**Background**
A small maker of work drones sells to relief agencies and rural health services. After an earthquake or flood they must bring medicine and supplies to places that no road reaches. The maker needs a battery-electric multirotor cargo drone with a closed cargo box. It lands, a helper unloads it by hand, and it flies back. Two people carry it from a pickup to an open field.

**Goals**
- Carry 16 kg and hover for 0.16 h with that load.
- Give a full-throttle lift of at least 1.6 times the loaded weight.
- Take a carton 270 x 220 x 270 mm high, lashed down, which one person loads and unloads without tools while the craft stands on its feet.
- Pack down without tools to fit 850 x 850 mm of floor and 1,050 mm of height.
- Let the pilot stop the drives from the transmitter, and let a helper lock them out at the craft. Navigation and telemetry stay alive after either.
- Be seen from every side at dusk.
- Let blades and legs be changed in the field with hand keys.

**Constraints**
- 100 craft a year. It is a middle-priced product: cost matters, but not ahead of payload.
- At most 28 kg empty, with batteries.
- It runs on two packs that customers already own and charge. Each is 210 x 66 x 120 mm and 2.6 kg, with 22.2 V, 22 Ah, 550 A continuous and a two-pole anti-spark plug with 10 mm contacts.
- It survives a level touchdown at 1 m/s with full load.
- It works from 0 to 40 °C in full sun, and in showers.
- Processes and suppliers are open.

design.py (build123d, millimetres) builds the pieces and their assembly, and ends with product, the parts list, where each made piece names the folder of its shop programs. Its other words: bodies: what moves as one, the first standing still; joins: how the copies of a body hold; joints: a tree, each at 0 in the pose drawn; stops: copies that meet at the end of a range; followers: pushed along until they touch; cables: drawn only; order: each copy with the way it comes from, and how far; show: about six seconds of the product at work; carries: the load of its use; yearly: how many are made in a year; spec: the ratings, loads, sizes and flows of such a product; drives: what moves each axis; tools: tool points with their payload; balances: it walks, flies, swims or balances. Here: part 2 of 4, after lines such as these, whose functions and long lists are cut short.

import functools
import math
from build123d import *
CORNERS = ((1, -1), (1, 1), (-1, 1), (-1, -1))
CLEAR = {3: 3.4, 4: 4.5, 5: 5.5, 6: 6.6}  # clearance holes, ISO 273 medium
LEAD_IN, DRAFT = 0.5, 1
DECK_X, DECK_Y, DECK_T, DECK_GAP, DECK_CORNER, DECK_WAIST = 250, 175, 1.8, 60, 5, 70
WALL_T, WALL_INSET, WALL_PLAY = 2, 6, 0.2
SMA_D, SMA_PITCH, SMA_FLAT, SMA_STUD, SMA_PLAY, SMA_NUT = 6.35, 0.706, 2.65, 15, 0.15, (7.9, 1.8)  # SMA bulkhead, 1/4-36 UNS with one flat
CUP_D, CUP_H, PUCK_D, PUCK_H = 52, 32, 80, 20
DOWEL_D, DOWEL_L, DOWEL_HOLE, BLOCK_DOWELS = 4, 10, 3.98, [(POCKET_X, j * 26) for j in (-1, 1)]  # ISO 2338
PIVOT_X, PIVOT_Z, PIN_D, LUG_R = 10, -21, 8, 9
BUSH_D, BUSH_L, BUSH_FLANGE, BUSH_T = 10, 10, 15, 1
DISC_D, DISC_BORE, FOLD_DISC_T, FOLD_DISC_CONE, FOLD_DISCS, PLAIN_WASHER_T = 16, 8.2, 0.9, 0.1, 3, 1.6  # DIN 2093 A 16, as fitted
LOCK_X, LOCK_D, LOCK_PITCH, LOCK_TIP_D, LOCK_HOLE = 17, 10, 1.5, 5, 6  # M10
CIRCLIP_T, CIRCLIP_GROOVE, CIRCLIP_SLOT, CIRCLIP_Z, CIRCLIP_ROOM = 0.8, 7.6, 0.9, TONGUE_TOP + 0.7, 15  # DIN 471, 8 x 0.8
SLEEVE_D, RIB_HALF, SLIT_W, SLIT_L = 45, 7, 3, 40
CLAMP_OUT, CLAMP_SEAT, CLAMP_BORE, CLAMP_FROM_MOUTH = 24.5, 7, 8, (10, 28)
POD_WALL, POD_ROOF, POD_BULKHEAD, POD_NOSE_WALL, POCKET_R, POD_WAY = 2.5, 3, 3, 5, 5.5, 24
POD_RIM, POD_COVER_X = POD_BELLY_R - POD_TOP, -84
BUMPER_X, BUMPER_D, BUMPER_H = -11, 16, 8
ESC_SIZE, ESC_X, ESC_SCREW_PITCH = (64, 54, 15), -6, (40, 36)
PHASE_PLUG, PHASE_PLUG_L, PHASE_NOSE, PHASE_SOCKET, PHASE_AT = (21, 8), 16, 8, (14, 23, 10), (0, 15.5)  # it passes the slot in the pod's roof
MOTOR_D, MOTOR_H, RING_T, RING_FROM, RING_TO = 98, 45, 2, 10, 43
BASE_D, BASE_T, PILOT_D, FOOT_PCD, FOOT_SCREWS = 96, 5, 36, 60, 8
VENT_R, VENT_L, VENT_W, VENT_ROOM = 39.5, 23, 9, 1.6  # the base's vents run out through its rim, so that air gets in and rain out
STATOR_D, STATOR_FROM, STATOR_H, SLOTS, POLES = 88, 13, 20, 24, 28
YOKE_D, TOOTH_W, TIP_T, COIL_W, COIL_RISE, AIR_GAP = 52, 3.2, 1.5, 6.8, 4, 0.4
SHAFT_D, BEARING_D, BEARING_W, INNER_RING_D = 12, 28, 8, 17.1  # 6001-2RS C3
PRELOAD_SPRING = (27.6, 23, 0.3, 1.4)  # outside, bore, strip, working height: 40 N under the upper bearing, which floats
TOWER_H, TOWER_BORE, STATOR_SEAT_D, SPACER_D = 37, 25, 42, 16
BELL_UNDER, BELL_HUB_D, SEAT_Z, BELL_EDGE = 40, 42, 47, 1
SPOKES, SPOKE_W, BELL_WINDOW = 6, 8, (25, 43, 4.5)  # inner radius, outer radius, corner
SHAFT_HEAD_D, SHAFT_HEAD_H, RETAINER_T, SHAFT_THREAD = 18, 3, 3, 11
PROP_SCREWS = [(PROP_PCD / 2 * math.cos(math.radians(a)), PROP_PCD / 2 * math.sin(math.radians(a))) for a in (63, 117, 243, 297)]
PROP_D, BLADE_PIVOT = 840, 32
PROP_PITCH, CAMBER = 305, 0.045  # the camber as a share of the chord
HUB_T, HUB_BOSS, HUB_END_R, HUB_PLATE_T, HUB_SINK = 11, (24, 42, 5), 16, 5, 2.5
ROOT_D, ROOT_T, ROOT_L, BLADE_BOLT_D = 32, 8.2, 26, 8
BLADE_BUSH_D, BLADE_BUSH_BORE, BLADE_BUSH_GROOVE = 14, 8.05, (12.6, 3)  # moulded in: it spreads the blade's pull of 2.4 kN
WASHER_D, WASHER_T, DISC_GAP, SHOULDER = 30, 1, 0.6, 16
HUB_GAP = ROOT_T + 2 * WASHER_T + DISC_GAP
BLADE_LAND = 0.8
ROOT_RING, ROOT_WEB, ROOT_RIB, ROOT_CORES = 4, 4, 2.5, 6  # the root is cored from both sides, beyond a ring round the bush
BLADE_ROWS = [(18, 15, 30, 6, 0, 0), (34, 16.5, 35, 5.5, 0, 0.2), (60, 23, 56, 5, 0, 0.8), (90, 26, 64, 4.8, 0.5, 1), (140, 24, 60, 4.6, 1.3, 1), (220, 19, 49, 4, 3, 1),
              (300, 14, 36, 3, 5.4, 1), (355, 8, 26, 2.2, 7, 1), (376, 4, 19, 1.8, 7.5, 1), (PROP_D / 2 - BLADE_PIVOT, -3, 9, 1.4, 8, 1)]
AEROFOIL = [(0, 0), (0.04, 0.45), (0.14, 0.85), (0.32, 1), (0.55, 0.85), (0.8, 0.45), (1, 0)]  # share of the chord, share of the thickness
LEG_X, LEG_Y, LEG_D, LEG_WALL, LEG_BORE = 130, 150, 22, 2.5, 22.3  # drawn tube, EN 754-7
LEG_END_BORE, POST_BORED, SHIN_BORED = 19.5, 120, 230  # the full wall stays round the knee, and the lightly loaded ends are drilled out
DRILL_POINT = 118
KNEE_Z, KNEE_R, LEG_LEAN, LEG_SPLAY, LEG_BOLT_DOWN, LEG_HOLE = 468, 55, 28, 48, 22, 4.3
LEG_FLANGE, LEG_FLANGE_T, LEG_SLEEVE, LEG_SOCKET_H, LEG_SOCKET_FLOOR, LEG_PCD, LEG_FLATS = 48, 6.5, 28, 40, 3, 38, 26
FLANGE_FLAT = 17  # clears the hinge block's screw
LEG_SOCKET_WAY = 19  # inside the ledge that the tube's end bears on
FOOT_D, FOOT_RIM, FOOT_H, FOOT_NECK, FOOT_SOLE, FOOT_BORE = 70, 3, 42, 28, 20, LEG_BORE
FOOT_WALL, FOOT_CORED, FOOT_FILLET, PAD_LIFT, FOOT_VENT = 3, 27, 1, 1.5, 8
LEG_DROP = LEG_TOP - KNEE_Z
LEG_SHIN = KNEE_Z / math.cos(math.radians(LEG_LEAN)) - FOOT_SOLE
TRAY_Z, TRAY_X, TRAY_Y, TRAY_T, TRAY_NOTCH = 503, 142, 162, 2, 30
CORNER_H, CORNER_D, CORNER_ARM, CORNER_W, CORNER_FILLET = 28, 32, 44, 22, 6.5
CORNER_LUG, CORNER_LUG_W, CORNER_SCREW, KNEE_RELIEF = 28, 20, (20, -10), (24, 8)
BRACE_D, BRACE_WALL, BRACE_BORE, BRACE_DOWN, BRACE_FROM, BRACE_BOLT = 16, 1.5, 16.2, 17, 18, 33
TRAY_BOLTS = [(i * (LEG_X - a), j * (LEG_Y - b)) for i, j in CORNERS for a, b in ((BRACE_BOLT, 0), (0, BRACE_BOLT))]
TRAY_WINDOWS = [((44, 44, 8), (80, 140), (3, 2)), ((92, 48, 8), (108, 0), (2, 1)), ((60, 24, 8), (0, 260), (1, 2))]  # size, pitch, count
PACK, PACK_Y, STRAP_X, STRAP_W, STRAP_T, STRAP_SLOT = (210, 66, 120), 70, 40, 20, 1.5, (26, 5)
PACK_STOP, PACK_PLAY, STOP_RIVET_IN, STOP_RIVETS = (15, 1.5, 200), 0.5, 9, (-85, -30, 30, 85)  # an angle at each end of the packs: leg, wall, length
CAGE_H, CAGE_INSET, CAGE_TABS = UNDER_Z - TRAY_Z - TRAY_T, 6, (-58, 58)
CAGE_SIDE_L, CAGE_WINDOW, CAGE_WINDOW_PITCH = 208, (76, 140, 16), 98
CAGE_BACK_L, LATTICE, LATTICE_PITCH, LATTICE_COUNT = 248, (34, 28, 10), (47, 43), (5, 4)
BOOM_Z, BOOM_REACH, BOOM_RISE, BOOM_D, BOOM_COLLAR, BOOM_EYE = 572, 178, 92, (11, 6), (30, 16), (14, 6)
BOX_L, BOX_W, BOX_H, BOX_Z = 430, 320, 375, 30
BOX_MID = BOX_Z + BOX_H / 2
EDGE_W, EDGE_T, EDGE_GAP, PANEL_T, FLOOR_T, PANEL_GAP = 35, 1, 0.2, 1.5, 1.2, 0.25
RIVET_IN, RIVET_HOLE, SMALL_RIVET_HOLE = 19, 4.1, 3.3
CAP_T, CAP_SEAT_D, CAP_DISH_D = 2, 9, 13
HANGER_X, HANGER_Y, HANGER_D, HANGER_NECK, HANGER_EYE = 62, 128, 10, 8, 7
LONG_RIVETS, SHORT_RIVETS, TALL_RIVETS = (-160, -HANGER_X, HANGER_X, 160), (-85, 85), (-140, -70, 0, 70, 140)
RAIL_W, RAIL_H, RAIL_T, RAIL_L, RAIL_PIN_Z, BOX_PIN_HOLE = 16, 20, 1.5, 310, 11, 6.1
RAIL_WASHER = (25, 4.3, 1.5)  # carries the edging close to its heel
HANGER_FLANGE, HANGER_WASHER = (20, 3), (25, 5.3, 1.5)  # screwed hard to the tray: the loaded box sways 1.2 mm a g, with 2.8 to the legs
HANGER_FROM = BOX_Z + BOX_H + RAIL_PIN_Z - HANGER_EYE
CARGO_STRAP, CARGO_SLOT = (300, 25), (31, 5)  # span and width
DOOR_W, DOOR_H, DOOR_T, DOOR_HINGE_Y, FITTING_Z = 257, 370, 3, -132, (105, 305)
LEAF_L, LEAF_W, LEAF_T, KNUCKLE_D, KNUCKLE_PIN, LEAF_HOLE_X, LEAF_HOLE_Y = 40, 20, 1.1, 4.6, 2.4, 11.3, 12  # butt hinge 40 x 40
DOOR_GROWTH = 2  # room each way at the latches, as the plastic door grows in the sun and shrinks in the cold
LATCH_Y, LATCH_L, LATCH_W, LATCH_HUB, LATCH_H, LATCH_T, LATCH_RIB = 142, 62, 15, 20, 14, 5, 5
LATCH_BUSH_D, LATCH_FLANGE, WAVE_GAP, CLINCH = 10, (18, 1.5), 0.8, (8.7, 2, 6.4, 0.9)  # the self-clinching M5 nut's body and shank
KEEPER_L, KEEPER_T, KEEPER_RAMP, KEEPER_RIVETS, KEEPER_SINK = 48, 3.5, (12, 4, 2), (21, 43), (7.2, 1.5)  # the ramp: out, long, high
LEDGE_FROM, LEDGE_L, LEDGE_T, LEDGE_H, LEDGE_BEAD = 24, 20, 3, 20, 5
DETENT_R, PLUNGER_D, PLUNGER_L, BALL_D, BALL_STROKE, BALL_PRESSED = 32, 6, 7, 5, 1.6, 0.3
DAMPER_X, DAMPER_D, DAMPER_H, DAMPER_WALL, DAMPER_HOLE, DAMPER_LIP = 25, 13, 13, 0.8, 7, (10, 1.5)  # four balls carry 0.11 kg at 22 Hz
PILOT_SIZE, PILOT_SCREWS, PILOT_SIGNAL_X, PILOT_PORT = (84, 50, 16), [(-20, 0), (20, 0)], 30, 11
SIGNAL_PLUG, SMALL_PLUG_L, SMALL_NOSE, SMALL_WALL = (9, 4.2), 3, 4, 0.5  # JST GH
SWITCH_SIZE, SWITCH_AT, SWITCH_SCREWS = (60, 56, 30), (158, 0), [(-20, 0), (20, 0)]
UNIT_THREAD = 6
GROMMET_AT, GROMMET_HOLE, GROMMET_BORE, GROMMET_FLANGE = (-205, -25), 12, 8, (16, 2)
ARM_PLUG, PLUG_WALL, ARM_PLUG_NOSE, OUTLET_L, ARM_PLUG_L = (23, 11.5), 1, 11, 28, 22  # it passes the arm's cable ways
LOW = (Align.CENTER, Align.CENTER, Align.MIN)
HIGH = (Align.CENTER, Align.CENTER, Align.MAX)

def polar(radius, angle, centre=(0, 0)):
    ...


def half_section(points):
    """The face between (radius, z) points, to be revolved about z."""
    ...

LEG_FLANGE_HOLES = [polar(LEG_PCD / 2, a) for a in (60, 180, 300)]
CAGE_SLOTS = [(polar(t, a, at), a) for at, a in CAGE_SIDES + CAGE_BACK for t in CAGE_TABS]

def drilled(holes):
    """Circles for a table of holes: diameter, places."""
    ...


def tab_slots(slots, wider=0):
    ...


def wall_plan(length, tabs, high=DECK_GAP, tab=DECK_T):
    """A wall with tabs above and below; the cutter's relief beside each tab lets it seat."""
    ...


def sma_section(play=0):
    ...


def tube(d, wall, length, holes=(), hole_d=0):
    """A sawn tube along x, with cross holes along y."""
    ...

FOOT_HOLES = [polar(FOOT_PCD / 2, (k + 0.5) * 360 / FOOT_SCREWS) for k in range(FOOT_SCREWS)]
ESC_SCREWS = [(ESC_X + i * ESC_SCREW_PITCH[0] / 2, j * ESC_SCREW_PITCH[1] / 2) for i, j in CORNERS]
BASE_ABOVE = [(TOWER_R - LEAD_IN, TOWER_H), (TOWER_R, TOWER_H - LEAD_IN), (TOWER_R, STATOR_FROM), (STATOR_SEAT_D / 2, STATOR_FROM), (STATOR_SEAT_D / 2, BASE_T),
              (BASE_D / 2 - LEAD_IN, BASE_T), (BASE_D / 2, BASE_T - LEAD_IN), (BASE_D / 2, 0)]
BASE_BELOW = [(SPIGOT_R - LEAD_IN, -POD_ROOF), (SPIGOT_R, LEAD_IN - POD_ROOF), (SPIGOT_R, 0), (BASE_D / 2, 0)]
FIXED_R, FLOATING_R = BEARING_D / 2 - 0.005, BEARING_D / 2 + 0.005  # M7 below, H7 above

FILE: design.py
UPPER_SHOULDER = TOWER_H - BEARING_W - PRELOAD_SPRING[3]
UPPER_SEAT = [(FLOATING_R + LEAD_IN, TOWER_H), (FLOATING_R, TOWER_H - LEAD_IN), (FLOATING_R, UPPER_SHOULDER), (TOWER_BORE / 2, UPPER_SHOULDER)]
LOWER_SEAT = [(FIXED_R + LEAD_IN, -POD_ROOF), (FIXED_R, LEAD_IN - POD_ROOF), (FIXED_R, BEARING_W - POD_ROOF), (TOWER_BORE / 2, BEARING_W - POD_ROOF)]


def vent():
    """A notch in the base's rim, toward +x; the lead bush's lip has room in any of them."""
    corner = VENT_W / 2 + VENT_ROOM
    with BuildSketch() as notch, Locations((VENT_R - corner, 0)):
        RectangleRounded(BASE_D / 4, VENT_L + 2 * VENT_ROOM, corner, align=(Align.MIN, Align.CENTER))
    return notch.sketch


def make_motor_base():
    with BuildPart() as base:
        revolve(half_section(BASE_ABOVE + BASE_BELOW[-2::-1] + LOWER_SEAT + UPPER_SEAT[::-1]), Axis.Z)
        for place in PolarLocations(0, FOOT_SCREWS):
            extrude(place * vent(), BASE_T, mode=Mode.SUBTRACT)
        extrude(drilled({4: FOOT_HOLES}), BASE_T, mode=Mode.SUBTRACT)  # M4
    return base.part


RING_R, RING_EDGE = MOTOR_D / 2 - RING_T, 0.3
BELL_BELOW = [(SPACER_D / 2, TOWER_H), (SPACER_D / 2, TOWER_H + 1), (BELL_HUB_D / 2, TOWER_H + 1), (BELL_HUB_D / 2 + 2, BELL_UNDER), (RING_R - LEAD_IN, BELL_UNDER),
              (RING_R - 0.03, BELL_UNDER + LEAD_IN), (RING_R - 0.03, RING_TO), (MOTOR_D / 2, RING_TO), (MOTOR_D / 2, MOTOR_H - BELL_EDGE)]
BELL_ABOVE = [(BELL_HUB_D / 2, SEAT_Z), (BELL_HUB_D / 2 + 2, MOTOR_H), (MOTOR_D / 2 - BELL_EDGE, MOTOR_H), (MOTOR_D / 2, MOTOR_H - BELL_EDGE)]


def bell_windows():
    inner, outer, corner = BELL_WINDOW
    with BuildSketch() as windows:
        Circle(outer)
        Circle(inner, mode=Mode.SUBTRACT)
        with PolarLocations(outer / 2, SPOKES):
            Rectangle(outer + SPOKE_W, SPOKE_W, mode=Mode.SUBTRACT)
        fillet(windows.vertices(), corner)
    return windows.sketch


def make_motor_bell():
    with BuildPart() as bell:
        revolve(half_section([(0, TOWER_H), *BELL_BELOW, *BELL_ABOVE[-2::-1], (0, SEAT_Z)]), Axis.Z)
        with Locations((0, 0, SEAT_Z)):
            CounterSinkHole(SHAFT_D / 2, SHAFT_D / 2 + LEAD_IN, counter_sink_angle=90)
            with Locations(*PROP_SCREWS):
                Hole(2)  # M4
        extrude(bell_windows(), SEAT_Z, dir=(0, 0, 1), mode=Mode.SUBTRACT)
    return bell.part


def make_flux_ring():
    with BuildPart() as ring:
        with BuildSketch(Plane.XY.offset(RING_FROM)):
            Circle(MOTOR_D / 2)
            Circle(RING_R, mode=Mode.SUBTRACT)
        extrude(amount=RING_TO - RING_FROM)
        chamfer(ring.edges().filter_by(GeomType.CIRCLE).group_by(SortBy.RADIUS)[0], RING_EDGE)
    return ring.part


SHAFT_END, SHAFT_PRESS_R, SHAFT_HEAD_R = 0.2 - POD_ROOF, SHAFT_D / 2 + 0.02, SHAFT_HEAD_D / 2 - 0.02
JOURNAL_R = (SHAFT_D + 0.005) / 2  # k5
SHAFT_OUTSIDE = [(JOURNAL_R - LEAD_IN, SHAFT_END), (JOURNAL_R, SHAFT_END + LEAD_IN), (JOURNAL_R, TOWER_H + 0.5), (SHAFT_PRESS_R, TOWER_H + 1), (SHAFT_PRESS_R, SEAT_Z),
                 (SHAFT_HEAD_R, SEAT_Z), (SHAFT_HEAD_R, SEAT_Z + SHAFT_HEAD_H - LEAD_IN), (SHAFT_HEAD_R - LEAD_IN, SEAT_Z + SHAFT_HEAD_H)]


def make_motor_shaft():
    with BuildPart() as shaft:
        revolve(half_section([(0, SHAFT_END), *SHAFT_OUTSIDE, (0, SEAT_Z + SHAFT_HEAD_H)]), Axis.Z)
        with Locations((0, 0, SHAFT_END)):
            Cylinder(2.5, SHAFT_THREAD, align=LOW, mode=Mode.SUBTRACT)  # M5
    return shaft.part


SPACER_L, SPACER_BORE = TOWER_H + POD_ROOF - 2 * BEARING_W, SHAFT_D + 0.2


def collar(outside, bore, length):
    with BuildPart() as part:
        Cylinder(outside / 2, length, align=LOW)
        Hole(bore / 2)
    return part.part


def make_bearing_spacer():
    return collar(SPACER_D, SPACER_BORE, SPACER_L)


def make_shaft_retainer():
    return collar(SPACER_D, CLEAR[5], RETAINER_T)


# ================================================================ Propeller
BLADE_BOLTS = [(i * BLADE_PIVOT, 0) for i in (1, -1)]
BLADE_Z = HUB_T + DISC_GAP + WASHER_T + ROOT_T / 2  # the spring lies below, so that lift bears on the solid plate
# the blade's neck meets a corner of the hub's boss
_corner = (HUB_BOSS[0] / 2 - HUB_BOSS[2] - BLADE_PIVOT, HUB_BOSS[1] / 2 - HUB_BOSS[2])
BLADE_FOLD = round(math.degrees(math.atan2(_corner[1], _corner[0]) - math.asin((ROOT_D / 2 + HUB_BOSS[2]) / math.hypot(*_corner))), 1)


def hub_plan():
    """A lozenge round the boss, with round ends about the blade bolts."""
    boss = (HUB_BOSS[0] / 2 + 4, HUB_BOSS[1] / 2 + 1)
    away = (boss[0] - BLADE_PIVOT, boss[1])
    x, y = polar(HUB_END_R, math.degrees(math.atan2(away[1], away[0]) - math.acos(HUB_END_R / math.hypot(*away))), BLADE_BOLTS[0])
    with BuildSketch() as plan:
        with BuildLine():
            for i in (1, -1):
                Polyline((i * x, i * y), (i * boss[0], i * boss[1]), (-i * boss[0], i * boss[1]), (-i * x, i * y))
                ThreePointArc((i * x, -y), (i * (BLADE_PIVOT + HUB_END_R), 0), (i * x, y))
        make_face()
    return plan.sketch


def make_propeller_hub():
    with BuildPart() as hub:
        extrude(hub_plan(), HUB_T, dir=(0, 0, 1))
        with BuildSketch(Plane.XY.offset(HUB_T)):
            RectangleRounded(*HUB_BOSS)
        extrude(amount=HUB_GAP)
        Cylinder(SHAFT_HEAD_D / 2, SHAFT_HEAD_H + LEAD_IN, align=LOW, mode=Mode.SUBTRACT)
        Cone(SHAFT_HEAD_D / 2 + LEAD_IN, SHAFT_HEAD_D / 2, LEAD_IN, align=LOW, mode=Mode.SUBTRACT)
        extrude(drilled({CLEAR[4]: PROP_SCREWS, 6: BLADE_BOLTS, SHAFT_D: [(0, 0)]}), HUB_T + HUB_GAP, mode=Mode.SUBTRACT)  # the blade bolts are M6
    return hub.part


def make_hub_plate():
    with BuildPart() as plate:
        extrude(hub_plan(), HUB_PLATE_T, dir=(0, 0, 1))
        with Locations((0, 0, HUB_PLATE_T)):
            Hole(SHAFT_D / 2)
            with Locations(*BLADE_BOLTS):
                Hole(BLADE_BOLT_D / 2)
            with Locations(*PROP_SCREWS):
                CounterBoreHole(CLEAR[4] / 2, CLAMP_BORE / 2, HUB_SINK)
    return plate.part


def middle_line(row, hand):
    """A station's cambered middle line as a function: share of the chord -> y, z. Its chord slopes as the pitch helix does."""
    x, lead, chord, _, rise, share = row
    slope = share * PROP_PITCH / (2 * math.pi * (x + BLADE_PIVOT))
    return lambda s, up: (hand * (lead - s * chord), rise + slope * (lead - s * chord) + 4 * s * (1 - s) * share * CAMBER * chord + up)


def blade(hand):
    """hand 1 turns anticlockwise from above, with its leading edge toward +y."""
    with BuildPart() as part:
        for row in BLADE_ROWS:
            x, _, _, thick, _, share = row
            at, back = middle_line(row, hand), 0.5 + 0.35 * share  # the back takes more of the thickness as the root becomes an aerofoil
            upper, lower = [[at(s, side * (BLADE_LAND / 2 + part_of * (thick - BLADE_LAND) * t)) for s, t in AEROFOIL] for side, part_of in ((1, back), (-1, 1 - back))]
            with BuildSketch(Plane.YZ.offset(x)):
                with BuildLine():
                    Spline(*upper)
                    Line(upper[-1], lower[-1])
                    Spline(*lower[::-1])
                    Line(lower[0], upper[0])
                make_face()
        loft()
        with BuildSketch(mode=Mode.PRIVATE) as root:
            Circle(ROOT_D / 2)
            Rectangle(ROOT_L, ROOT_D, align=(Align.MIN, Align.CENTER))
        for way in (1, -1):
            extrude(root.sketch, way * ROOT_T / 2, taper=DRAFT)
        for way in (1, -1):
            with BuildSketch(Plane.XY.offset(way * ROOT_WEB / 2)) as cores:
                add(root.sketch)
                offset(amount=-ROOT_RIB)
                Circle(BLADE_BUSH_D / 2 + ROOT_RING, mode=Mode.SUBTRACT)
                with PolarLocations(ROOT_D / 2, ROOT_CORES):
                    Rectangle(ROOT_D, ROOT_RIB, mode=Mode.SUBTRACT)
                fillet(cores.vertices(), 1)
            extrude(amount=way * ROOT_T / 2, mode=Mode.SUBTRACT)
        add(blade_bush_outside(), mode=Mode.SUBTRACT)
    return part.part


def blade_bush_outside():
    """The groove keys it in the plastic."""
    with BuildPart() as bush:
        Cylinder(BLADE_BUSH_D / 2, ROOT_T)
        Cylinder(BLADE_BUSH_D, BLADE_BUSH_GROOVE[1], mode=Mode.SUBTRACT)
        Cylinder(BLADE_BUSH_GROOVE[0] / 2, ROOT_T)
    return bush.part


def make_blade_bush():
    with BuildPart() as bush:
        add(blade_bush_outside())
        Hole(BLADE_BUSH_BORE / 2)
    return bush.part


def make_blade_ccw():
    return blade(1)


def make_blade_cw():
    return blade(-1)


def make_blade_washer():
    return collar(WASHER_D, BLADE_BOLT_D + 0.3, WASHER_T)


# ================================================================ Legs and cage
def make_leg():
    shin = polar(LEG_SHIN, LEG_LEAN - 90, (0, -LEG_DROP))
    with BuildPart() as leg:
        with BuildLine(Plane.XZ):
            FilletPolyline((0, 0), (0, -LEG_DROP), shin, radius=KNEE_R)
        with BuildSketch():
            Circle(LEG_D / 2)
            Circle(LEG_D / 2 - LEG_WALL, mode=Mode.SUBTRACT)
        sweep()
        for end, deep in ((Location(), POST_BORED), (Location((shin[0], 0, shin[1]), (0, 180 - LEG_LEAN, 0)), SHIN_BORED)):
            with Locations(end):
                Hole(LEG_END_BORE / 2, deep)
            with Locations(end * Pos(0, 0, -deep) * Rot(180, 0, 0)):
                Cone(LEG_END_BORE / 2, 0, LEG_END_BORE / 2 / math.tan(math.radians(DRILL_POINT / 2)), align=LOW, mode=Mode.SUBTRACT)
        with Locations(Plane.XZ.shift_origin((0, 0, -LEG_BOLT_DOWN))):
            Hole(LEG_HOLE / 2)
    return leg.part


# z = 0 is the face on the deck; the sleeve points to +z
LEG_SOCKET_OUTSIDE = [(LEG_SLEEVE / 2 - LEAD_IN, LEG_SOCKET_H), (LEG_SLEEVE / 2, LEG_SOCKET_H - LEAD_IN), (LEG_SLEEVE / 2, LEG_FLANGE_T + 1), (LEG_SLEEVE / 2 + 1, LEG_FLANGE_T),
                      (LEG_FLANGE / 2 - LEAD_IN, LEG_FLANGE_T), (LEG_FLANGE / 2, LEG_FLANGE_T - LEAD_IN), (LEG_FLANGE / 2, 0)]
LEG_SOCKET_INSIDE = [(LEG_BORE / 2 + LEAD_IN, LEG_SOCKET_H), (LEG_BORE / 2, LEG_SOCKET_H - LEAD_IN), (LEG_BORE / 2, LEG_SOCKET_FLOOR), (LEG_SOCKET_WAY / 2, LEG_SOCKET_FLOOR)]
LEG_FLAT_FROM = LEG_SOCKET_FLOOR + LEG_BOLT_DOWN - 7


def make_leg_socket():
    with BuildPart() as socket:
        revolve(half_section([*LEG_SOCKET_OUTSIDE, (LEG_SOCKET_WAY / 2, 0), *LEG_SOCKET_INSIDE[::-1]]), Axis.Z)
        with Locations((0, 0, LEG_FLAT_FROM)), GridLocations(0, LEG_FLATS + LEG_D, 1, 2):
            Box(LEG_SLEEVE, LEG_D, LEG_SOCKET_H, align=LOW, mode=Mode.SUBTRACT)  # flats for the cross bolt
        with Locations((FLANGE_FLAT, 0)):
            Box(LEG_FLANGE, LEG_FLANGE, LEG_FLANGE_T, align=(Align.MIN, Align.CENTER, Align.MIN), mode=Mode.SUBTRACT)
        extrude(drilled({4: LEG_FLANGE_HOLES}), LEG_FLANGE_T, mode=Mode.SUBTRACT)  # M4
        with Locations(Plane.XZ.shift_origin((0, 0, LEG_SOCKET_FLOOR + LEG_BOLT_DOWN))):
            Hole(LEG_HOLE / 2)
    return socket.part


SOLE = Plane.XY.rotated((0, LEG_LEAN, 0))  # the foot's z is the leg's axis


def foot_hollow():
    """The room inside the skirt, round the pad and under it."""
    with BuildPart() as hollow:
        for plane, d in ((SOLE, FOOT_D - 2 * FOOT_WALL), (Plane.XY.offset(FOOT_CORED), FOOT_NECK + 2 * FOOT_WALL)):
            with BuildSketch(plane):
                Circle(d / 2)
        loft(ruled=True)
        with BuildPart(mode=Mode.SUBTRACT):
            Cylinder(FOOT_NECK / 2, 2 * FOOT_H)
            split(bisect_by=SOLE.offset(PAD_LIFT))
        fillet(hollow.faces().sort_by(Axis.Z)[-1].edges(), FOOT_FILLET)
    return hollow.part


def make_foot():
    with BuildPart() as foot:
        for plane, d in ((SOLE, FOOT_D), (Pos(0, 0, FOOT_RIM) * SOLE, FOOT_D - 1), (Plane.XY.offset(FOOT_H), FOOT_NECK)):
            with BuildSketch(plane):
                Circle(d / 2)
        loft(ruled=True)
        add(foot_hollow(), mode=Mode.SUBTRACT)
        with Locations((0, 0, FOOT_H)):
            CounterSinkHole(FOOT_BORE / 2, FOOT_BORE / 2 + 1, FOOT_H - FOOT_SOLE, 90)
            Hole(FOOT_VENT / 2)
    return foot.part


def corner_plan():
    """Round the leg, with an arm along -x and -y for the cage tubes, and the clamp's lugs between +x and +y."""
    with BuildSketch() as plan:
        Circle(CORNER_D / 2)
        for angle, length, wide in ((180, CORNER_ARM, CORNER_W), (270, CORNER_ARM, CORNER_W), (45, CORNER_LUG, CORNER_LUG_W)):
            with Locations(Rot(0, 0, angle)):
                Rectangle(length, wide, align=(Align.MIN, Align.CENTER))
        offset(amount=CORNER_FILLET)
        offset(amount=-CORNER_FILLET)
    return plan.sketch


def make_cage_corner():
    with BuildPart() as corner:
        extrude(corner_plan(), CORNER_H, dir=(0, 0, -1))
        with Locations(Location((0, 0, -CORNER_H), (180, 0, 0))):
            CounterBoreHole(LEG_BORE / 2, KNEE_RELIEF[0] / 2, KNEE_RELIEF[1])
        with Locations(Rot(0, 0, 45)):
            Box(2 * CORNER_LUG, SLIT_W, 2 * CORNER_H, align=(Align.MIN, Align.CENTER, Align.CENTER), mode=Mode.SUBTRACT)
            with Locations(Location((CORNER_SCREW[0], 0, CORNER_SCREW[1]), (-90, 0, 0))):
                Cylinder(CLEAR[5] / 2, CORNER_LUG_W, align=LOW, mode=Mode.SUBTRACT)
                Cylinder(2.5, CORNER_LUG_W, align=HIGH, mode=Mode.SUBTRACT)  # M5
        for angle in (180, 270):
            with Locations(Rot(0, 0, angle)):
                with Locations(Location((CORNER_ARM, 0, -BRACE_DOWN), (0, 90, 0))):
                    CounterSinkHole(BRACE_BORE / 2, BRACE_BORE / 2 + LEAD_IN, CORNER_ARM - BRACE_FROM, 90)
                with Locations((BRACE_BOLT, 0, 0)):
                    Hole(LEG_HOLE / 2)
    return corner.part


def brace_sizes(half_span):
    length = 2 * (half_span - BRACE_FROM)
    return BRACE_D, BRACE_WALL, length, (BRACE_BOLT - BRACE_FROM, length - BRACE_BOLT + BRACE_FROM), LEG_HOLE


def make_cage_rail():
    return tube(*brace_sizes(LEG_X))


def make_cage_brace():
    return tube(*brace_sizes(LEG_Y))


HANGERS = [(i * HANGER_X, j * HANGER_Y) for i, j in CORNERS]
STRAPS = [(i * STRAP_X, j * PACK_Y) for j in (-1, 1) for i in (-1, 1)]
PACK_STOP_X = PACK[0] / 2 + PACK_PLAY
TRAY_RIVETS = [(i * (PACK_STOP_X + STOP_RIVET_IN), y) for i in (1, -1) for y in STOP_RIVETS]


def make_battery_tray():
    with BuildPart() as tray:
        with BuildSketch() as plan:
            Rectangle(2 * TRAY_X, 2 * TRAY_Y)
            with GridLocations(2 * TRAY_X, 2 * TRAY_Y, 2, 2):
                Rectangle(2 * TRAY_NOTCH, 2 * TRAY_NOTCH, mode=Mode.SUBTRACT)
            fillet(plan.vertices(), DECK_CORNER)
            for size, pitch, count in TRAY_WINDOWS:
                with GridLocations(*pitch, *count):
                    RectangleRounded(*size, mode=Mode.SUBTRACT)
            with Locations(*STRAPS), GridLocations(0, PACK[1] + 2 * STRAP_T, 1, 2):
                SlotOverall(*STRAP_SLOT, mode=Mode.SUBTRACT)
        extrude(amount=TRAY_T)
        extrude(drilled({SMALL_RIVET_HOLE: TRAY_RIVETS, CLEAR[4]: TRAY_BOLTS, HANGER_NECK + WALL_PLAY: HANGERS}), TRAY_T, mode=Mode.SUBTRACT)
        extrude(tab_slots(CAGE_SLOTS), TRAY_T, mode=Mode.SUBTRACT)
    return tray.part


def make_pack_stop():
    """An angle along x, its heel on the axis and its legs along +y and +z."""
    leg, wall, length = PACK_STOP
    with BuildPart() as stop:
        with BuildSketch(Plane.YZ):
            Rectangle(leg, wall, align=Align.MIN)
            Rectangle(wall, leg, align=Align.MIN)
        extrude(amount=length / 2, both=True)
        with Locations(*[(x, STOP_RIVET_IN) for x in STOP_RIVETS]):
            Hole(SMALL_RIVET_HOLE / 2)
    return stop.part


def cage_plate(length, window, pitch, count):
    with BuildPart() as plate:
        extrude(wall_plan(length, CAGE_TABS, CAGE_H, TRAY_T), WALL_T)
        with BuildSketch(), GridLocations(*pitch, *count):
            RectangleRounded(*window)
        extrude(amount=WALL_T, mode=Mode.SUBTRACT)
    return plate.part


def make_cage_side():
    return cage_plate(CAGE_SIDE_L, CAGE_WINDOW, (CAGE_WINDOW_PITCH, 0), (2, 1))


def make_cage_back():
    return cage_plate(CAGE_BACK_L, LATTICE, LATTICE_PITCH, LATTICE_COUNT)


BOOM_LUG = (20, 10)  # the clamp screw from the leg's axis, and the width over both lugs


def make_aerial_boom():
    with BuildPart() as boom:
        Cylinder(BOOM_COLLAR[0] / 2, BOOM_COLLAR[1])
        Box(BOOM_LUG[0] + 5, BOOM_LUG[1], BOOM_COLLAR[1], align=(Align.MAX, Align.CENTER, Align.CENTER))
        start, tip = Vector(LEG_D / 2 + 1, 0, -2.5), Vector(BOOM_REACH - 5, 0, BOOM_RISE - BOOM_EYE[1] / 2)
        with Locations(Plane(start, z_dir=tip - start)):
            Cone(BOOM_D[0] / 2, BOOM_D[1] / 2, (tip - start).length, align=LOW)
        with Locations((BOOM_REACH, 0, BOOM_RISE)):
            Cylinder(BOOM_EYE[0] / 2, BOOM_EYE[1], align=HIGH)
        extrude(Pos(BOOM_REACH, 0, BOOM_RISE) * sma_section(2 * SMA_PLAY), -2 * BOOM_EYE[1], mode=Mode.SUBTRACT)
        Hole(LEG_BORE / 2)
        Box(2 * BOOM_LUG[0], 2, 2 * BOOM_COLLAR[1], align=(Align.MAX, Align.CENTER, Align.CENTER), mode=Mode.SUBTRACT)
        with Locations(Plane.XZ.shift_origin((-BOOM_LUG[0], 0, 0))):
            Hole(CLEAR[3] / 2)
    return boom.part


# ================================================================ Cargo box
HANGER_THREAD, HANGER_NOSE, HANGER_SHOULDER = 14, 1, TRAY_Z - HANGER_FROM
HANGER_L, HANGER_STEM = HANGER_SHOULDER + TRAY_T - 0.3, HANGER_SHOULDER - HANGER_FLANGE[1]
HANGER_BELOW = [(HANGER_D / 2 - HANGER_NOSE, 0), (HANGER_D / 2, HANGER_NOSE), (HANGER_D / 2, HANGER_STEM - 4), (HANGER_D / 2 + 2, HANGER_STEM), (HANGER_FLANGE[0] / 2, HANGER_STEM),
                (HANGER_FLANGE[0] / 2, HANGER_SHOULDER)]
HANGER_ABOVE = [(HANGER_NECK / 2 - 0.3, HANGER_L), (HANGER_NECK / 2, HANGER_L - 0.3), (HANGER_NECK / 2, HANGER_SHOULDER)]


def make_hanger():
    with BuildPart() as hanger:
        revolve(half_section([(0, 0), *HANGER_BELOW, *HANGER_ABOVE[::-1], (0, HANGER_L)]), Axis.Z)
        with Locations((0, 0, HANGER_L)):
            Hole(2.5, HANGER_THREAD)  # M5
        with Locations(Plane.YZ.shift_origin((0, 0, HANGER_EYE))):
            Hole(BOX_PIN_HOLE / 2)
    return hanger.part


RAIL_BOLT_Y = BOX_W / 2 - RIVET_IN
RAIL_BOLTS = [(i * HANGER_X, j * RAIL_BOLT_Y) for i, j in CORNERS]

def make_box_rail():
    """A channel along x, its back on z = 0."""
    with BuildPart() as rail:
        Box(RAIL_L, RAIL_W, RAIL_H, align=LOW)
        with Locations((0, 0, RAIL_T)):
            Box(RAIL_L, RAIL_W - 2 * RAIL_T, RAIL_H, align=LOW, mode=Mode.SUBTRACT)
        with GridLocations(2 * RAIL_BOLT_Y, 0, 2, 1):
            Hole(RIVET_HOLE / 2)
        with Locations(Plane.XZ.shift_origin((0, 0, RAIL_PIN_Z))), GridLocations(2 * HANGER_Y, 0, 2, 1):
            Hole(BOX_PIN_HOLE / 2)
    return rail.part


def riveted(places):
    return [(x, RIVET_IN, RIVET_HOLE) for x in places]


# Edging: the span between the box's corners, then the holes (along, from the heel, diameter) in the flat leg and in the upright leg
EDGINGS = {
    "long": (BOX_L, riveted(LONG_RIVETS), riveted(LONG_RIVETS)),
    "short": (BOX_W, riveted(SHORT_RIVETS), riveted(SHORT_RIVETS)),
    "tall": (BOX_H, riveted(TALL_RIVETS), riveted(TALL_RIVETS)),
    "sill": (BOX_W, riveted(SHORT_RIVETS), []),
    "hinge": (BOX_H, riveted(TALL_RIVETS), [(BOX_MID - z + j * LEAF_HOLE_Y, BOX_W / 2 + DOOR_HINGE_Y - LEAF_HOLE_X, SMALL_RIVET_HOLE) for z in FITTING_Z for j in (-1, 1)]),
    "latch": (BOX_H, riveted(TALL_RIVETS), [(z - BOX_MID, BOX_W / 2 - LATCH_Y, CLINCH[2]) for z in FITTING_Z]),
}


def edging_length(kind):
    return EDGINGS[kind][0] - 2 * (EDGE_W + EDGE_GAP)


def edging(kind):
    """An angle along x, its heel on the axis and its legs along +y and +z."""
    _, flat, upright = EDGINGS[kind]
    with BuildPart() as angle:
        with BuildSketch(Plane.YZ):
            Rectangle(EDGE_W, EDGE_T, align=Align.MIN)
            Rectangle(EDGE_T, EDGE_W, align=Align.MIN)
        extrude(amount=edging_length(kind) / 2, both=True)
        for plane, holes in ((Plane.XY, flat), (Plane.XZ, upright)):
            for x, out, d in holes:
                with Locations(plane), Locations((x, out)):
                    Hole(d / 2)
    return angle.part


def make_long_edging():
    return edging("long")


def make_short_edging():
    return edging("short")


def make_tall_edging():
    return edging("tall")


def make_door_sill():
    return edging("sill")


def make_hinge_post():
    return edging("hinge")


def make_latch_post():
    return edging("latch")


CAP_RIVETS = [Location((RIVET_IN, RIVET_IN, 0), (180, 0, 0)), Location((RIVET_IN, 0, RIVET_IN), (90, 0, 0))]


def make_box_corner():
    """The box's corner is the origin; the cap stands a little proud of the edging, and is riveted in two faces."""
    proud = CAP_T - EDGE_T
    with BuildPart() as cap:
        with Locations((-proud, -proud, -proud)):
            Box(*[EDGE_W + proud] * 3, align=Align.MIN)
        fillet([e for e in cap.edges() if sum(v < 0 for v in e.center()) == 2], CAP_T + 1)
        with Locations((EDGE_T, EDGE_T, EDGE_T)):
            Box(*[EDGE_W] * 3, align=Align.MIN, mode=Mode.SUBTRACT)
        fillet([e for e in cap.edges() if sum(abs(v - EDGE_T) < 0.01 for v in e.center()) == 2], CAP_T / 4)
        with Locations(*CAP_RIVETS):
            Cone(CAP_SEAT_D / 2, CAP_DISH_D / 2, proud, align=LOW, mode=Mode.SUBTRACT)
            Hole(PANEL_HOLE / 2, CAP_T)
    return cap.part


def rivet_rows(length, width, along, across, ends=(-1, 1), caps=True):
    """The rivets round a face of the box, from its middle."""
    x, y = length / 2 - RIVET_IN, width / 2 - RIVET_IN
    return [(a, j * y) for a in along for j in (-1, 1)] + [(i * x, a) for a in across for i in ends] + [(i * x, j * y) for i, j in CORNERS if caps]


LINING = 2 * (EDGE_T + PANEL_GAP)
# Panels: length, width, holes
PANELS = {
    "level": (BOX_L - LINING, BOX_W - LINING, rivet_rows(BOX_L, BOX_W, LONG_RIVETS, SHORT_RIVETS)),
    "side": (BOX_L - LINING, BOX_H - LINING - 2 * PANEL_T, rivet_rows(BOX_L, BOX_H, LONG_RIVETS, TALL_RIVETS)),
    "back": (BOX_W - LINING - 2 * PANEL_T, BOX_H - LINING - 2 * PANEL_T, rivet_rows(BOX_W, BOX_H, SHORT_RIVETS, TALL_RIVETS, caps=False)),
}
PANEL_HOLE, PANEL_CORNER, DOOR_CORNER = RIVET_HOLE + 0.1, 2, 5
DOOR_RIVETS = [(DOOR_HINGE_Y + LEAF_HOLE_X, z - BOX_MID + j * LEAF_HOLE_Y) for z in FITTING_Z for j in (-1, 1)] + [(LATCH_Y - x, z - BOX_MID) for z in FITTING_Z for x in KEEPER_RIVETS]


def panel(kind, thick=PANEL_T):
    length, width, holes = PANELS[kind]
    with BuildPart() as sheet:
        with BuildSketch():
            RectangleRounded(length, width, PANEL_CORNER)
            with Locations(*holes):
                Circle(PANEL_HOLE / 2, mode=Mode.SUBTRACT)
        extrude(amount=thick)
    return sheet.part


def make_box_floor():
    with BuildPart() as floor:
        add(panel("level", FLOOR_T))
        with BuildSketch(), GridLocations(CARGO_STRAP[0] + 2 * STRAP_T, 0, 2, 1):
            SlotOverall(*CARGO_SLOT, rotation=90)
        extrude(amount=FLOOR_T, mode=Mode.SUBTRACT)
    return floor.part


def make_box_roof():
    """The rail bolts' washers lie in notches, so that they clamp metal only."""
    with BuildPart() as roof:
        add(panel("level"))
        with BuildSketch(), GridLocations(2 * HANGER_X, BOX_W, 2, 2):
            SlotCenterToCenter(2 * RIVET_IN, RAIL_WASHER[0] + 2, rotation=90)
        extrude(amount=PANEL_T, mode=Mode.SUBTRACT)
    return roof.part


def make_box_side():
    return panel("side")


def make_box_back():
    return panel("back")


def make_door():
    with BuildPart() as door:
        with BuildSketch():
            RectangleRounded(DOOR_W, DOOR_H, DOOR_CORNER)
            with Locations(*DOOR_RIVETS):
                Circle(SMALL_RIVET_HOLE / 2, mode=Mode.SUBTRACT)
        extrude(amount=DOOR_T)
    return door.part


DOOR_TOP = LEAF_T + DOOR_T
KEEPER_TOP = DOOR_TOP + KEEPER_T
LATCH_LAP = KEEPER_TOP + 0.3
BALL_Z = LATCH_LAP - BALL_STROKE + BALL_PRESSED + BALL_D / 2
LEDGE_OUT = LATCH_W / 2 + LEDGE_T
# over the top and round, until the arm meets the ledge from below
LATCH_SWING = round(360 - math.degrees(math.atan2(LEDGE_OUT, LEDGE_FROM) + math.asin(LATCH_W / 2 / math.hypot(LEDGE_OUT, LEDGE_FROM))), 1)
LATCH_BUSH_L = LATCH_H + WAVE_GAP + LATCH_FLANGE[1]


def make_door_latch():
    """z = 0 lies on the post; the arm along +x laps over the keeper."""
    with BuildPart() as latch:
        Cylinder(LATCH_HUB / 2, LATCH_H, align=LOW)
        with BuildSketch(Plane.XY.offset(LATCH_LAP)):
            with Locations((LATCH_L / 2 - LATCH_HUB / 2, 0)):
                SlotOverall(LATCH_L + LATCH_HUB, LATCH_W)
        extrude(amount=LATCH_T)
        chamfer(latch.faces().filter_by(Plane.XY).filter_by_position(Axis.Z, LATCH_LAP - 0.1, LATCH_LAP + 0.1).edges().filter_by(lambda e: e.center().X > LATCH_HUB), 1.5)  # rides up on the keeper
        with BuildSketch(Plane.XZ):  # the finger rib
            Polygon((LATCH_HUB / 2 - 2, LATCH_LAP + 1), (LATCH_L - 3, LATCH_LAP + 1), (LATCH_L - 8, LATCH_H + 3), (LATCH_HUB, LATCH_H + 3), (LATCH_HUB / 2 - 2, LATCH_H - 1), align=None)
        extrude(amount=LATCH_RIB / 2, both=True)
        with Locations((DETENT_R, 0, LATCH_LAP)):
            Cylinder(PLUNGER_D / 2 + 2.5, LATCH_H + 3 - LATCH_LAP, align=LOW)
            Cylinder(PLUNGER_D / 2 + 0.05, PLUNGER_L, align=LOW, mode=Mode.SUBTRACT)
        Hole(LATCH_BUSH_D / 2 + 0.1)
    return latch.part


def make_door_keeper():
    """It lies on the door, in the latch's coordinates, with +y downward. Its foot reaches round the door's edge and stops the door on the post."""
    near, edge, (out, long, high) = LATCH_HUB / 2 + 0.6, LATCH_Y - DOOR_W / 2 - 0.3, KEEPER_RAMP
    with BuildPart() as keeper:
        with BuildSketch(Plane.YZ.offset(near)):
            Polygon((-out, 0), (LEDGE_OUT, 0), (LEDGE_OUT, KEEPER_TOP), (long - out, KEEPER_TOP), (-out, KEEPER_TOP - high), align=None)
        extrude(amount=KEEPER_L - near)
        with Locations((edge, 0, 0)):
            Box(KEEPER_L, KEEPER_L, DOOR_TOP, align=(Align.MIN, Align.CENTER, Align.MIN), mode=Mode.SUBTRACT)
        with Locations((DOOR_GROWTH, 0, 0)):
            Cylinder(LATCH_HUB / 2, KEEPER_TOP, align=LOW, mode=Mode.SUBTRACT)  # clears the latch's hub
        with BuildSketch(Plane.YZ.offset(LEDGE_FROM)):
            with Locations((LATCH_W / 2, KEEPER_TOP)):
                Rectangle(LEDGE_T, LEDGE_H - LEDGE_BEAD / 2, align=Align.MIN)
            with Locations((LATCH_W / 2, KEEPER_TOP + LEDGE_H)):
                Circle(LEDGE_BEAD / 2, align=(Align.MIN, Align.MAX))
        extrude(amount=LEDGE_L)
        with Locations(*[(x, 0, KEEPER_TOP) for x in KEEPER_RIVETS]):
            CounterBoreHole(CLEAR[3] / 2, KEEPER_SINK[0] / 2, KEEPER_SINK[1])
        with BuildSketch(Plane.XY.offset(BALL_Z)), Locations((DETENT_R, 0)):
            SlotCenterToCenter(2 * DOOR_GROWTH, BALL_D * math.sqrt(2))
        extrude(amount=0.5 - BALL_D / math.sqrt(2), taper=45, mode=Mode.SUBTRACT)  # the ball's seat, a groove of 90 degrees along the arm
    return keeper.part


LATCH_BUSH_OUTSIDE = [(LATCH_BUSH_D / 2 - 0.3, 0), (LATCH_BUSH_D / 2, 0.3), (LATCH_BUSH_D / 2, LATCH_H + WAVE_GAP), (LATCH_FLANGE[0] / 2, LATCH_H + WAVE_GAP), (LATCH_FLANGE[0] / 2, LATCH_BUSH_L)]


def make_latch_bush():
    """The screw clamps it hard on the post; its flange sets the spring washer."""
    with BuildPart() as bush:
        revolve(half_section([(CLEAR[5] / 2, 0), *LATCH_BUSH_OUTSIDE, (CLEAR[5] / 2, LATCH_BUSH_L)]), Axis.Z)
    return bush.part


# ================================================================ Bought parts
CAP_HEADS = {3: (5.5, 2.5), 4: (7, 3), 5: (8.5, 4)}  # ISO 4762: head, key
BUTTON_HEADS = {3: (5.7, 1.65, 2), 4: (7.6, 2.2, 2.5), 5: (9.5, 2.75, 3)}  # ISO 7380: head, height, key
NUTS = {3: (5.5, 2.4, 4), 4: (7, 3.2, 5), 5: (8, 4.7, 6.2), 6: (10, 5.2, 7)}  # ISO 10511: flats, hexagon, overall
PITCH = {3: 0.5, 4: 0.7, 5: 0.8, 6: 1, LOCK_D: LOCK_PITCH}
BLIND_RIVETS = {4: (8.4, 1.7, 5.8), 3.2: (6.7, 1.3, 4.6)}  # head, crown, set end
TRIFOLD = 11  # a set end of three folded legs, which doesn't pull through soft sheet; drawn round
SHOULDER_HEAD, SHOULDER_TAIL = (13, 5.5, 4), 11  # ISO 7379, 8 x M6


def hexagon(flats):
    with BuildSketch() as sketch:
        RegularPolygon(flats / 2, 6, major_radius=False)
    return sketch.sketch


@functools.cache
def cap_screw(d, length):
    head, key = CAP_HEADS[d]
    with BuildPart() as screw:
        revolve(half_section([(0, -length), (0.38 * d, -length), (d / 2, 0.12 * d - length), (d / 2, 0), (head / 2, 0), (head / 2, 0.9 * d), (0.45 * head, d), (0, d)]), Axis.Z)
        extrude(Plane.XY.offset(d) * hexagon(key), -0.55 * d, mode=Mode.SUBTRACT)
    return screw.part


@functools.cache
def button_screw(d, length):
    head, high, key = BUTTON_HEADS[d]
    with BuildPart() as screw:
        revolve(half_section([(0, -length), (0.38 * d, -length), (d / 2, 0.12 * d - length), (d / 2, 0), (head / 2, 0), (head / 2, 0.15 * high), (0.42 * head, 0.55 * high), (0.25 * head, high), (0, high)]), Axis.Z)
        extrude(Plane.XY.offset(high) * hexagon(key), -0.6 * high, mode=Mode.SUBTRACT)
    return screw.part


@functools.cache
def lock_nut(d):
    flats, body, high = NUTS[d]
    with BuildPart() as nut:
        extrude(hexagon(flats), body)
        Cylinder(0.46 * flats, high, align=LOW)
        Hole(d / 2)
    return nut.part


def panel_nut(d, flats, high):
    with BuildPart() as nut:
        extrude(hexagon(flats), high)
        Hole(d / 2)
    return nut.part


def blind_rivet(d, grip, spread=0):
    head, crown, bulb = BLIND_RIVETS[d]
    bulb = spread or bulb
    with BuildPart() as rivet:
        revolve(half_section([(0, 0.3 * crown), (0.3 * d, 0.3 * crown), (0.3 * d, crown), (0.36 * head, 0.75 * crown), (head / 2, 0.35 * crown), (head / 2, 0), (d / 2, 0), (d / 2, -grip),
                              (bulb / 2, -grip), (bulb / 2, -grip - 0.5 * d), (0.45 * d, -grip - d), (0, -grip - d)]), Axis.Z)
    return rivet.part


def make_blade_bolt():
    head, high, key = SHOULDER_HEAD
    with BuildPart() as screw:
        Cylinder(3, SHOULDER_TAIL, align=HIGH)
        Cylinder(BLADE_BOLT_D / 2 - 0.02, SHOULDER, align=LOW)
        with Locations((0, 0, SHOULDER)):
            Cylinder(head / 2, high, align=LOW)
        chamfer(screw.edges().group_by(Axis.Z)[-1], LEAD_IN)
        extrude(Plane.XY.offset(SHOULDER + high) * hexagon(key), -3.3, mode=Mode.SUBTRACT)
    return screw.part


def disc_spring(thick, cone):
    """Its outer edge stands on z = 0."""
    with BuildPart() as disc:
        revolve(half_section([(DISC_D / 2, 0), (DISC_D / 2, thick), (DISC_BORE / 2, thick + cone), (DISC_BORE / 2, cone)]), Axis.Z)
    return disc.part


def make_preload_spring():
    outside, bore, thick, high = PRELOAD_SPRING
    wave = (high - thick) / 2
    rims = [Edge.make_spline([(*polar(d / 2, a), wave + wave * math.cos(math.radians(3 * a))) for a in range(0, 360, 10)], periodic=True) for d in (bore, outside)]
    with BuildPart() as washer:
        extrude(Face.make_surface_from_curves(*rims), thick, dir=(0, 0, 1))
    return washer.part


CIRCLIP_BACK, CIRCLIP_LUG, CIRCLIP_GAP, CIRCLIP_EYE = 1.5, (2.4, 3.2), 1.8, 1.2


def make_knob_ring():
    inner, across = CIRCLIP_GROOVE / 2, CIRCLIP_GAP + CIRCLIP_LUG[0]
    outer, below = inner + CIRCLIP_LUG[1], (Align.CENTER, Align.MAX)
    with BuildPart() as ring:
        with BuildSketch():
            with Locations((0, CIRCLIP_BACK / 5)):
                Circle(inner + 0.8 * CIRCLIP_BACK)
            Rectangle(across + CIRCLIP_LUG[0], outer, align=below)
            Circle(outer, mode=Mode.INTERSECT)
            Circle(inner, mode=Mode.SUBTRACT)
            Rectangle(CIRCLIP_GAP, 2 * outer, align=below, mode=Mode.SUBTRACT)
            with Locations((0, 1.6 - outer)), GridLocations(across, 0, 2, 1):
                Circle(CIRCLIP_EYE / 2, mode=Mode.SUBTRACT)
        extrude(amount=CIRCLIP_T)
    return ring.part


BRAKE_L, BRAKE_TIP = 6, (2, 1, 0.9)  # the tip: across, out of the screw, in it


def make_lock_brake():
    d, out, sunk = BRAKE_TIP
    with BuildPart() as screw:
        with Locations((0, 0, out)):
            Cylinder(2, BRAKE_L - out, align=LOW)
        chamfer(screw.edges().filter_by(GeomType.CIRCLE), 0.4)
        Cylinder(d / 2, out + sunk, align=LOW, mode=Mode.SUBTRACT)
        extrude(Plane.XY.offset(BRAKE_L) * hexagon(2), -2.5, mode=Mode.SUBTRACT)
    return screw.part


def make_brake_tip():
    d, out, sunk = BRAKE_TIP
    with BuildPart() as tip:
        Cylinder(d / 2, out + sunk, align=LOW)
    return tip.part


def make_block_dowel():
    with BuildPart() as dowel:
        Cylinder(DOWEL_D / 2, DOWEL_L, align=LOW)
        chamfer(dowel.edges().filter_by(GeomType.CIRCLE), DOWEL_D / 10)
    return dowel.part


def make_latch_nut():
    body, high, shank, sunk = CLINCH
    with BuildPart() as nut:
        Cylinder(body / 2, high, align=LOW)
        Cylinder(shank / 2, sunk, align=HIGH)
        Hole(2.5)
    return nut.part


def make_detent_sleeve():
    with BuildPart() as sleeve:
        Cylinder(PLUNGER_D / 2, PLUNGER_L, align=LOW)
        Cylinder(BALL_D / 2 + 0.05, PLUNGER_L - 0.5, align=LOW, mode=Mode.SUBTRACT)
    return sleeve.part


def make_detent_ball():
    with BuildPart() as ball:
        Sphere(BALL_D / 2)
    return ball.part


def make_pod_bumper():
    with BuildPart() as bumper:
        Cone(0.39 * BUMPER_D, BUMPER_D / 2, BUMPER_H, align=HIGH)
        fillet(bumper.edges().group_by(Axis.Z)[0], 0.3 * BUMPER_H)
    return bumper.part


LATCH_SPRING, SPRING_BITE = (18, 10.5, 0.3), 0.1


def spring_washer(outside, bore, thick):
    with BuildPart() as washer:
        with BuildSketch(Plane.XZ):
            with BuildLine():
                feet, crown = -SPRING_BITE, WAVE_GAP + SPRING_BITE - thick
                bows = [ThreePointArc((-outside / 2 - 0.1, feet + up), (0, crown + up), (outside / 2 + 0.1, feet + up)) for up in (0, thick)]
                for end in (0, 1):
                    Line(*[bow @ end for bow in bows])
            make_face()
        extrude(amount=outside, both=True)
        Cylinder(outside / 2, outside, mode=Mode.INTERSECT)
        Hole(bore / 2)
    return washer.part


def make_fold_bush():
    with BuildPart() as bush:
        Cylinder(BUSH_FLANGE / 2, BUSH_T, align=LOW)
        Cylinder(BUSH_D / 2, BUSH_L - BUSH_T, align=HIGH)
        Hole(PIN_D / 2 + 0.01)
    return bush.part


def make_stator_core():
    with BuildPart() as core:
        with BuildSketch(Plane.XY.offset(STATOR_FROM)):
            Circle(STATOR_D / 2)
            Circle(STATOR_D / 2 - TIP_T, mode=Mode.SUBTRACT)
            with PolarLocations(STATOR_D / 2, SLOTS, 180 / SLOTS):
                Rectangle(3 * TIP_T, TIP_T, mode=Mode.SUBTRACT)
            with PolarLocations((YOKE_D + STATOR_D - TIP_T) / 4 - 0.5, SLOTS):
                Rectangle((STATOR_D - TIP_T - YOKE_D) / 2 + 1, TOOTH_W)
            Circle(YOKE_D / 2)
            Circle(PILOT_D / 2, mode=Mode.SUBTRACT)
            with PolarLocations((PILOT_D + YOKE_D) / 4 - 0.5, SLOTS // 2):
                Circle(2.25, mode=Mode.SUBTRACT)
        extrude(amount=STATOR_H)
    return core.part


def make_stator_winding():
    inner, outer = YOKE_D / 2 + 1, STATOR_D / 2 - TIP_T - 0.5
    with BuildPart() as coil:
        with BuildSketch(Plane.YZ.offset(inner)):
            with Locations((0, STATOR_FROM + STATOR_H / 2)):
                RectangleRounded(COIL_W, STATOR_H + 2 * COIL_RISE, COIL_W / 2 - 0.4)
                Rectangle(TOOTH_W + 0.04, STATOR_H + 0.04, mode=Mode.SUBTRACT)
        extrude(amount=outer - inner)
    with BuildPart() as winding:
        with PolarLocations(0, SLOTS):
            add(coil.part)
        with BuildSketch(Plane.XY.offset(STATOR_FROM - COIL_RISE + 1)):  # the links from coil to coil
            Circle(inner + 2)
            Circle(inner - 2, mode=Mode.SUBTRACT)
        extrude(amount=2)
    return winding.part


def make_rotor_magnets():
    with BuildPart() as magnets:
        with BuildSketch(Plane.XY.offset(STATOR_FROM)):
            Circle(RING_R - 0.03)
            Circle(STATOR_D / 2 + AIR_GAP, mode=Mode.SUBTRACT)
            with PolarLocations(STATOR_D / 2, POLES):
                Rectangle(2 * (RING_R - STATOR_D / 2 - 0.6), 1.5, mode=Mode.SUBTRACT)
        extrude(amount=STATOR_H)
    return magnets.part


def keyed_section(size, inset=0):
    """Across x; two corners are cut off, so that it goes in one way only."""
    with BuildSketch(Plane.YZ) as section:
        Rectangle(size[0] - 2 * inset, size[1] - 2 * inset)
        chamfer(section.vertices().group_by(Axis.X)[0], size[1] / 4 - 0.6 * inset)
    return section.sketch


def keyed_plug(size, length, nose, wall=PLUG_WALL):
    """x = 0 is its socket's mouth; the leads leave toward +x."""
    with BuildPart() as plug:
        with BuildSketch(Plane.YZ):
            RectangleRounded(size[0] - 0.4, size[1] - 0.4, size[1] / 4)
        extrude(amount=length)
        extrude(keyed_section(size, wall - 0.02), -nose)
    return plug.part


def make_board_outlet():
    with BuildPart() as outlet:
        extrude(keyed_section(ARM_PLUG), -OUTLET_L)
        extrude(keyed_section(ARM_PLUG, PLUG_WALL), -ARM_PLUG_NOSE - 0.5, mode=Mode.SUBTRACT)
    return outlet.part


# The speed controller's sockets, in the pod's coordinates
ESC_MID, ESC_TOP = POD_RIM + ESC_SIZE[2] / 2, POD_RIM + ESC_SIZE[2]
FEED_SOCKET = Location((ESC_X - ESC_SIZE[0] / 2, 0, ESC_MID), (0, 0, 180))
MOTOR_SOCKET = Pos(*PHASE_AT, ESC_TOP + PHASE_SOCKET[2] / 2)


def make_speed_controller():
    """Its whole cooling plate lies on the pod's finned cover, with thermal paste."""
    with BuildPart() as unit:
        with BuildSketch(Plane.XY.offset(POD_RIM)), Locations((ESC_X, 0)):
            RectangleRounded(*ESC_SIZE[:2], 4)
        extrude(amount=ESC_SIZE[2])
        with Locations(MOTOR_SOCKET):
            Box(*PHASE_SOCKET, align=(Align.MAX, Align.CENTER, Align.CENTER))
        for place, size, wall, nose in ((FEED_SOCKET, ARM_PLUG, PLUG_WALL, ARM_PLUG_NOSE), (MOTOR_SOCKET, PHASE_PLUG, PLUG_WALL, PHASE_NOSE)):
            extrude(place * keyed_section(size, wall), -nose - 0.5, mode=Mode.SUBTRACT)
        with Locations(*[(x, y, POD_RIM) for x, y in ESC_SCREWS]):
            Cylinder(1.5, UNIT_THREAD + 1, align=LOW, mode=Mode.SUBTRACT)
    return unit.part


def cased(size, screws, sockets=()):
    """A cased unit with tapped holes in its base, and signal sockets in its sides."""
    with BuildPart() as unit:
        with BuildSketch():
            RectangleRounded(*size[:2], 4)
        extrude(amount=size[2])
        chamfer(unit.edges().group_by(Axis.Z)[-1], 1)
        with Locations(*screws):
            Cylinder(1.5, UNIT_THREAD + 1, align=LOW, mode=Mode.SUBTRACT)
        for place in sockets:
            extrude(place * keyed_section(SIGNAL_PLUG, SMALL_WALL), -SMALL_NOSE - 0.5, mode=Mode.SUBTRACT)
    return unit.part


def pilot_socket(angle, along):
    return Rot(0, 0, angle) * Pos(PILOT_SIZE[angle // 90 % 2] / 2, along, PILOT_SIZE[2] / 2)


PILOT_SOCKETS = {**{k: pilot_socket(90 * j, -i * j * PILOT_SIGNAL_X) for k, (i, j) in enumerate(CORNERS, 1)},
                 "satellite": pilot_socket(90, PILOT_PORT), "power": pilot_socket(90, -PILOT_PORT), "telemetry": pilot_socket(270, PILOT_PORT),
                 "current": pilot_socket(0, 0), "service": pilot_socket(180, -PILOT_PORT), "receiver": pilot_socket(180, PILOT_PORT)}


def make_flight_controller():
    return cased(PILOT_SIZE, PILOT_SCREWS, PILOT_SOCKETS.values())


def make_motor_switch():
    with BuildPart() as unit:
        add(cased(SWITCH_SIZE, SWITCH_SCREWS))
        with Locations((0, 0, SWITCH_SIZE[2])), GridLocations(0, 6, 1, 7):
            Box(SWITCH_SIZE[0] - 10, 3, 4, align=HIGH, mode=Mode.SUBTRACT)  # cooling ribs
    return unit.part


def standoff(length, stud=0):
    with BuildPart() as part:
        extrude(hexagon(7), length)
        with Locations((0, 0, length)):
            Hole(2, 11 if stud else length)
        if stud:
            Cylinder(2, stud, align=HIGH)
    return part.part


def make_damper_rubber():
    """A hollow ball with a neck and a lip at each end; z = 0 is the lower plate's top."""
    neck, lip, end, middle = DAMPER_HOLE / 2, DAMPER_LIP[0] / 2, WALL_T + DAMPER_LIP[1], DAMPER_H / 2
    bore = neck - DAMPER_WALL
    lower = [(lip, 0), (neck, 0), (neck, -WALL_T), (lip, -WALL_T), (neck, -end), (bore, -end), (bore, DAMPER_WALL), (lip - DAMPER_WALL / 2, DAMPER_WALL)]
    upper = [(r, DAMPER_H - z) for r, z in lower]
    with BuildPart() as rubber:
        with BuildSketch(Plane.XZ):
            with BuildLine():
                Polyline(*lower)
                Polyline(*upper)
                ThreePointArc(lower[0], (DAMPER_D / 2, middle), upper[0])
                ThreePointArc(lower[-1], (DAMPER_D / 2 - DAMPER_WALL, middle), upper[-1])
            make_face()
        revolve(axis=Axis.Z)
    return rubber.part


def grommet(plate, bore):
    """z = 0 is the underside of the plate."""
    r, lip = GROMMET_FLANGE[0] / 2, GROMMET_FLANGE[1]
    with BuildPart() as part:
        revolve(half_section([(bore / 2, -lip), (r - 1, -lip), (r, 1 - lip), (r, 0), (GROMMET_HOLE / 2, 0), (GROMMET_HOLE / 2, plate), (r, plate),
                              (r, plate + lip - 1), (r - 1, plate + lip), (bore / 2, plate + lip)]), Axis.Z)
    return part.part


def make_satellite_receiver():
    with BuildPart() as puck:
        with BuildSketch(Plane.XZ):
            with BuildLine():
                Polyline((0, PUCK_H), (0, 0), (CUP_D / 2 + 4, 0), (PUCK_D / 2, 7), (PUCK_D / 2, 11))
                Spline((PUCK_D / 2, 11), (PUCK_D / 2 - 10, PUCK_H - 3), (0, PUCK_H), tangents=((0, 1), (-1, 0)))
            make_face()
        revolve(axis=Axis.Z)
    return puck.part


PADDLE, PADDLE_OUT, WHIP_L = (22, 9, 150), 8, 80


def make_telemetry_aerial():
    """The SMA stud points along -z; the paddle hangs along -y."""
    with BuildPart() as aerial:
        extrude(sma_section(), -SMA_STUD)
        Cylinder(5, PADDLE_OUT + 2, align=LOW)
        with BuildSketch(Plane((0, 7, PADDLE_OUT + PADDLE[1] / 2), x_dir=(1, 0, 0), z_dir=(0, -1, 0))):
            SlotOverall(*PADDLE[:2])
        extrude(amount=PADDLE[2])
        fillet(aerial.edges().group_by(Axis.Y)[0], 3)
    return aerial.part


def make_whip_aerial():
    with BuildPart() as aerial:
        revolve(half_section([(0, 0), (5, 0), (5, -14), (2.5, -24), (1.8, 1 - WHIP_L), (1, -WHIP_L), (0, -WHIP_L)]), Axis.Z)
        extrude(sma_section(), SMA_STUD)
    return aerial.part


FITTING_DEEP = 22


def panel_fitting(button):
    with BuildPart() as fitting:
        Cylinder(8, FITTING_DEEP, align=HIGH)
        Cone(9.5, 8.5, 2, align=LOW)
        with Locations((0, 0, 2)):
            if button:
                Cylinder(6, 2, align=LOW)
            else:
                Box(9, 3.4, 7, align=HIGH, mode=Mode.SUBTRACT)  # USB-C
    return fitting.part


def make_battery_pack():
    with BuildPart() as pack:
        Box(*PACK, align=LOW)
        fillet(pack.edges(), 3)
    return pack.part


def strap(across, high, wide, corner):
    with BuildPart() as loop:
        with BuildSketch(Plane.YZ), Locations((0, high / 2)):
            RectangleRounded(across + 2 * STRAP_T, high + 2 * STRAP_T, corner + STRAP_T)
            RectangleRounded(across, high, corner, mode=Mode.SUBTRACT)
        extrude(amount=wide / 2, both=True)
    return loop.part
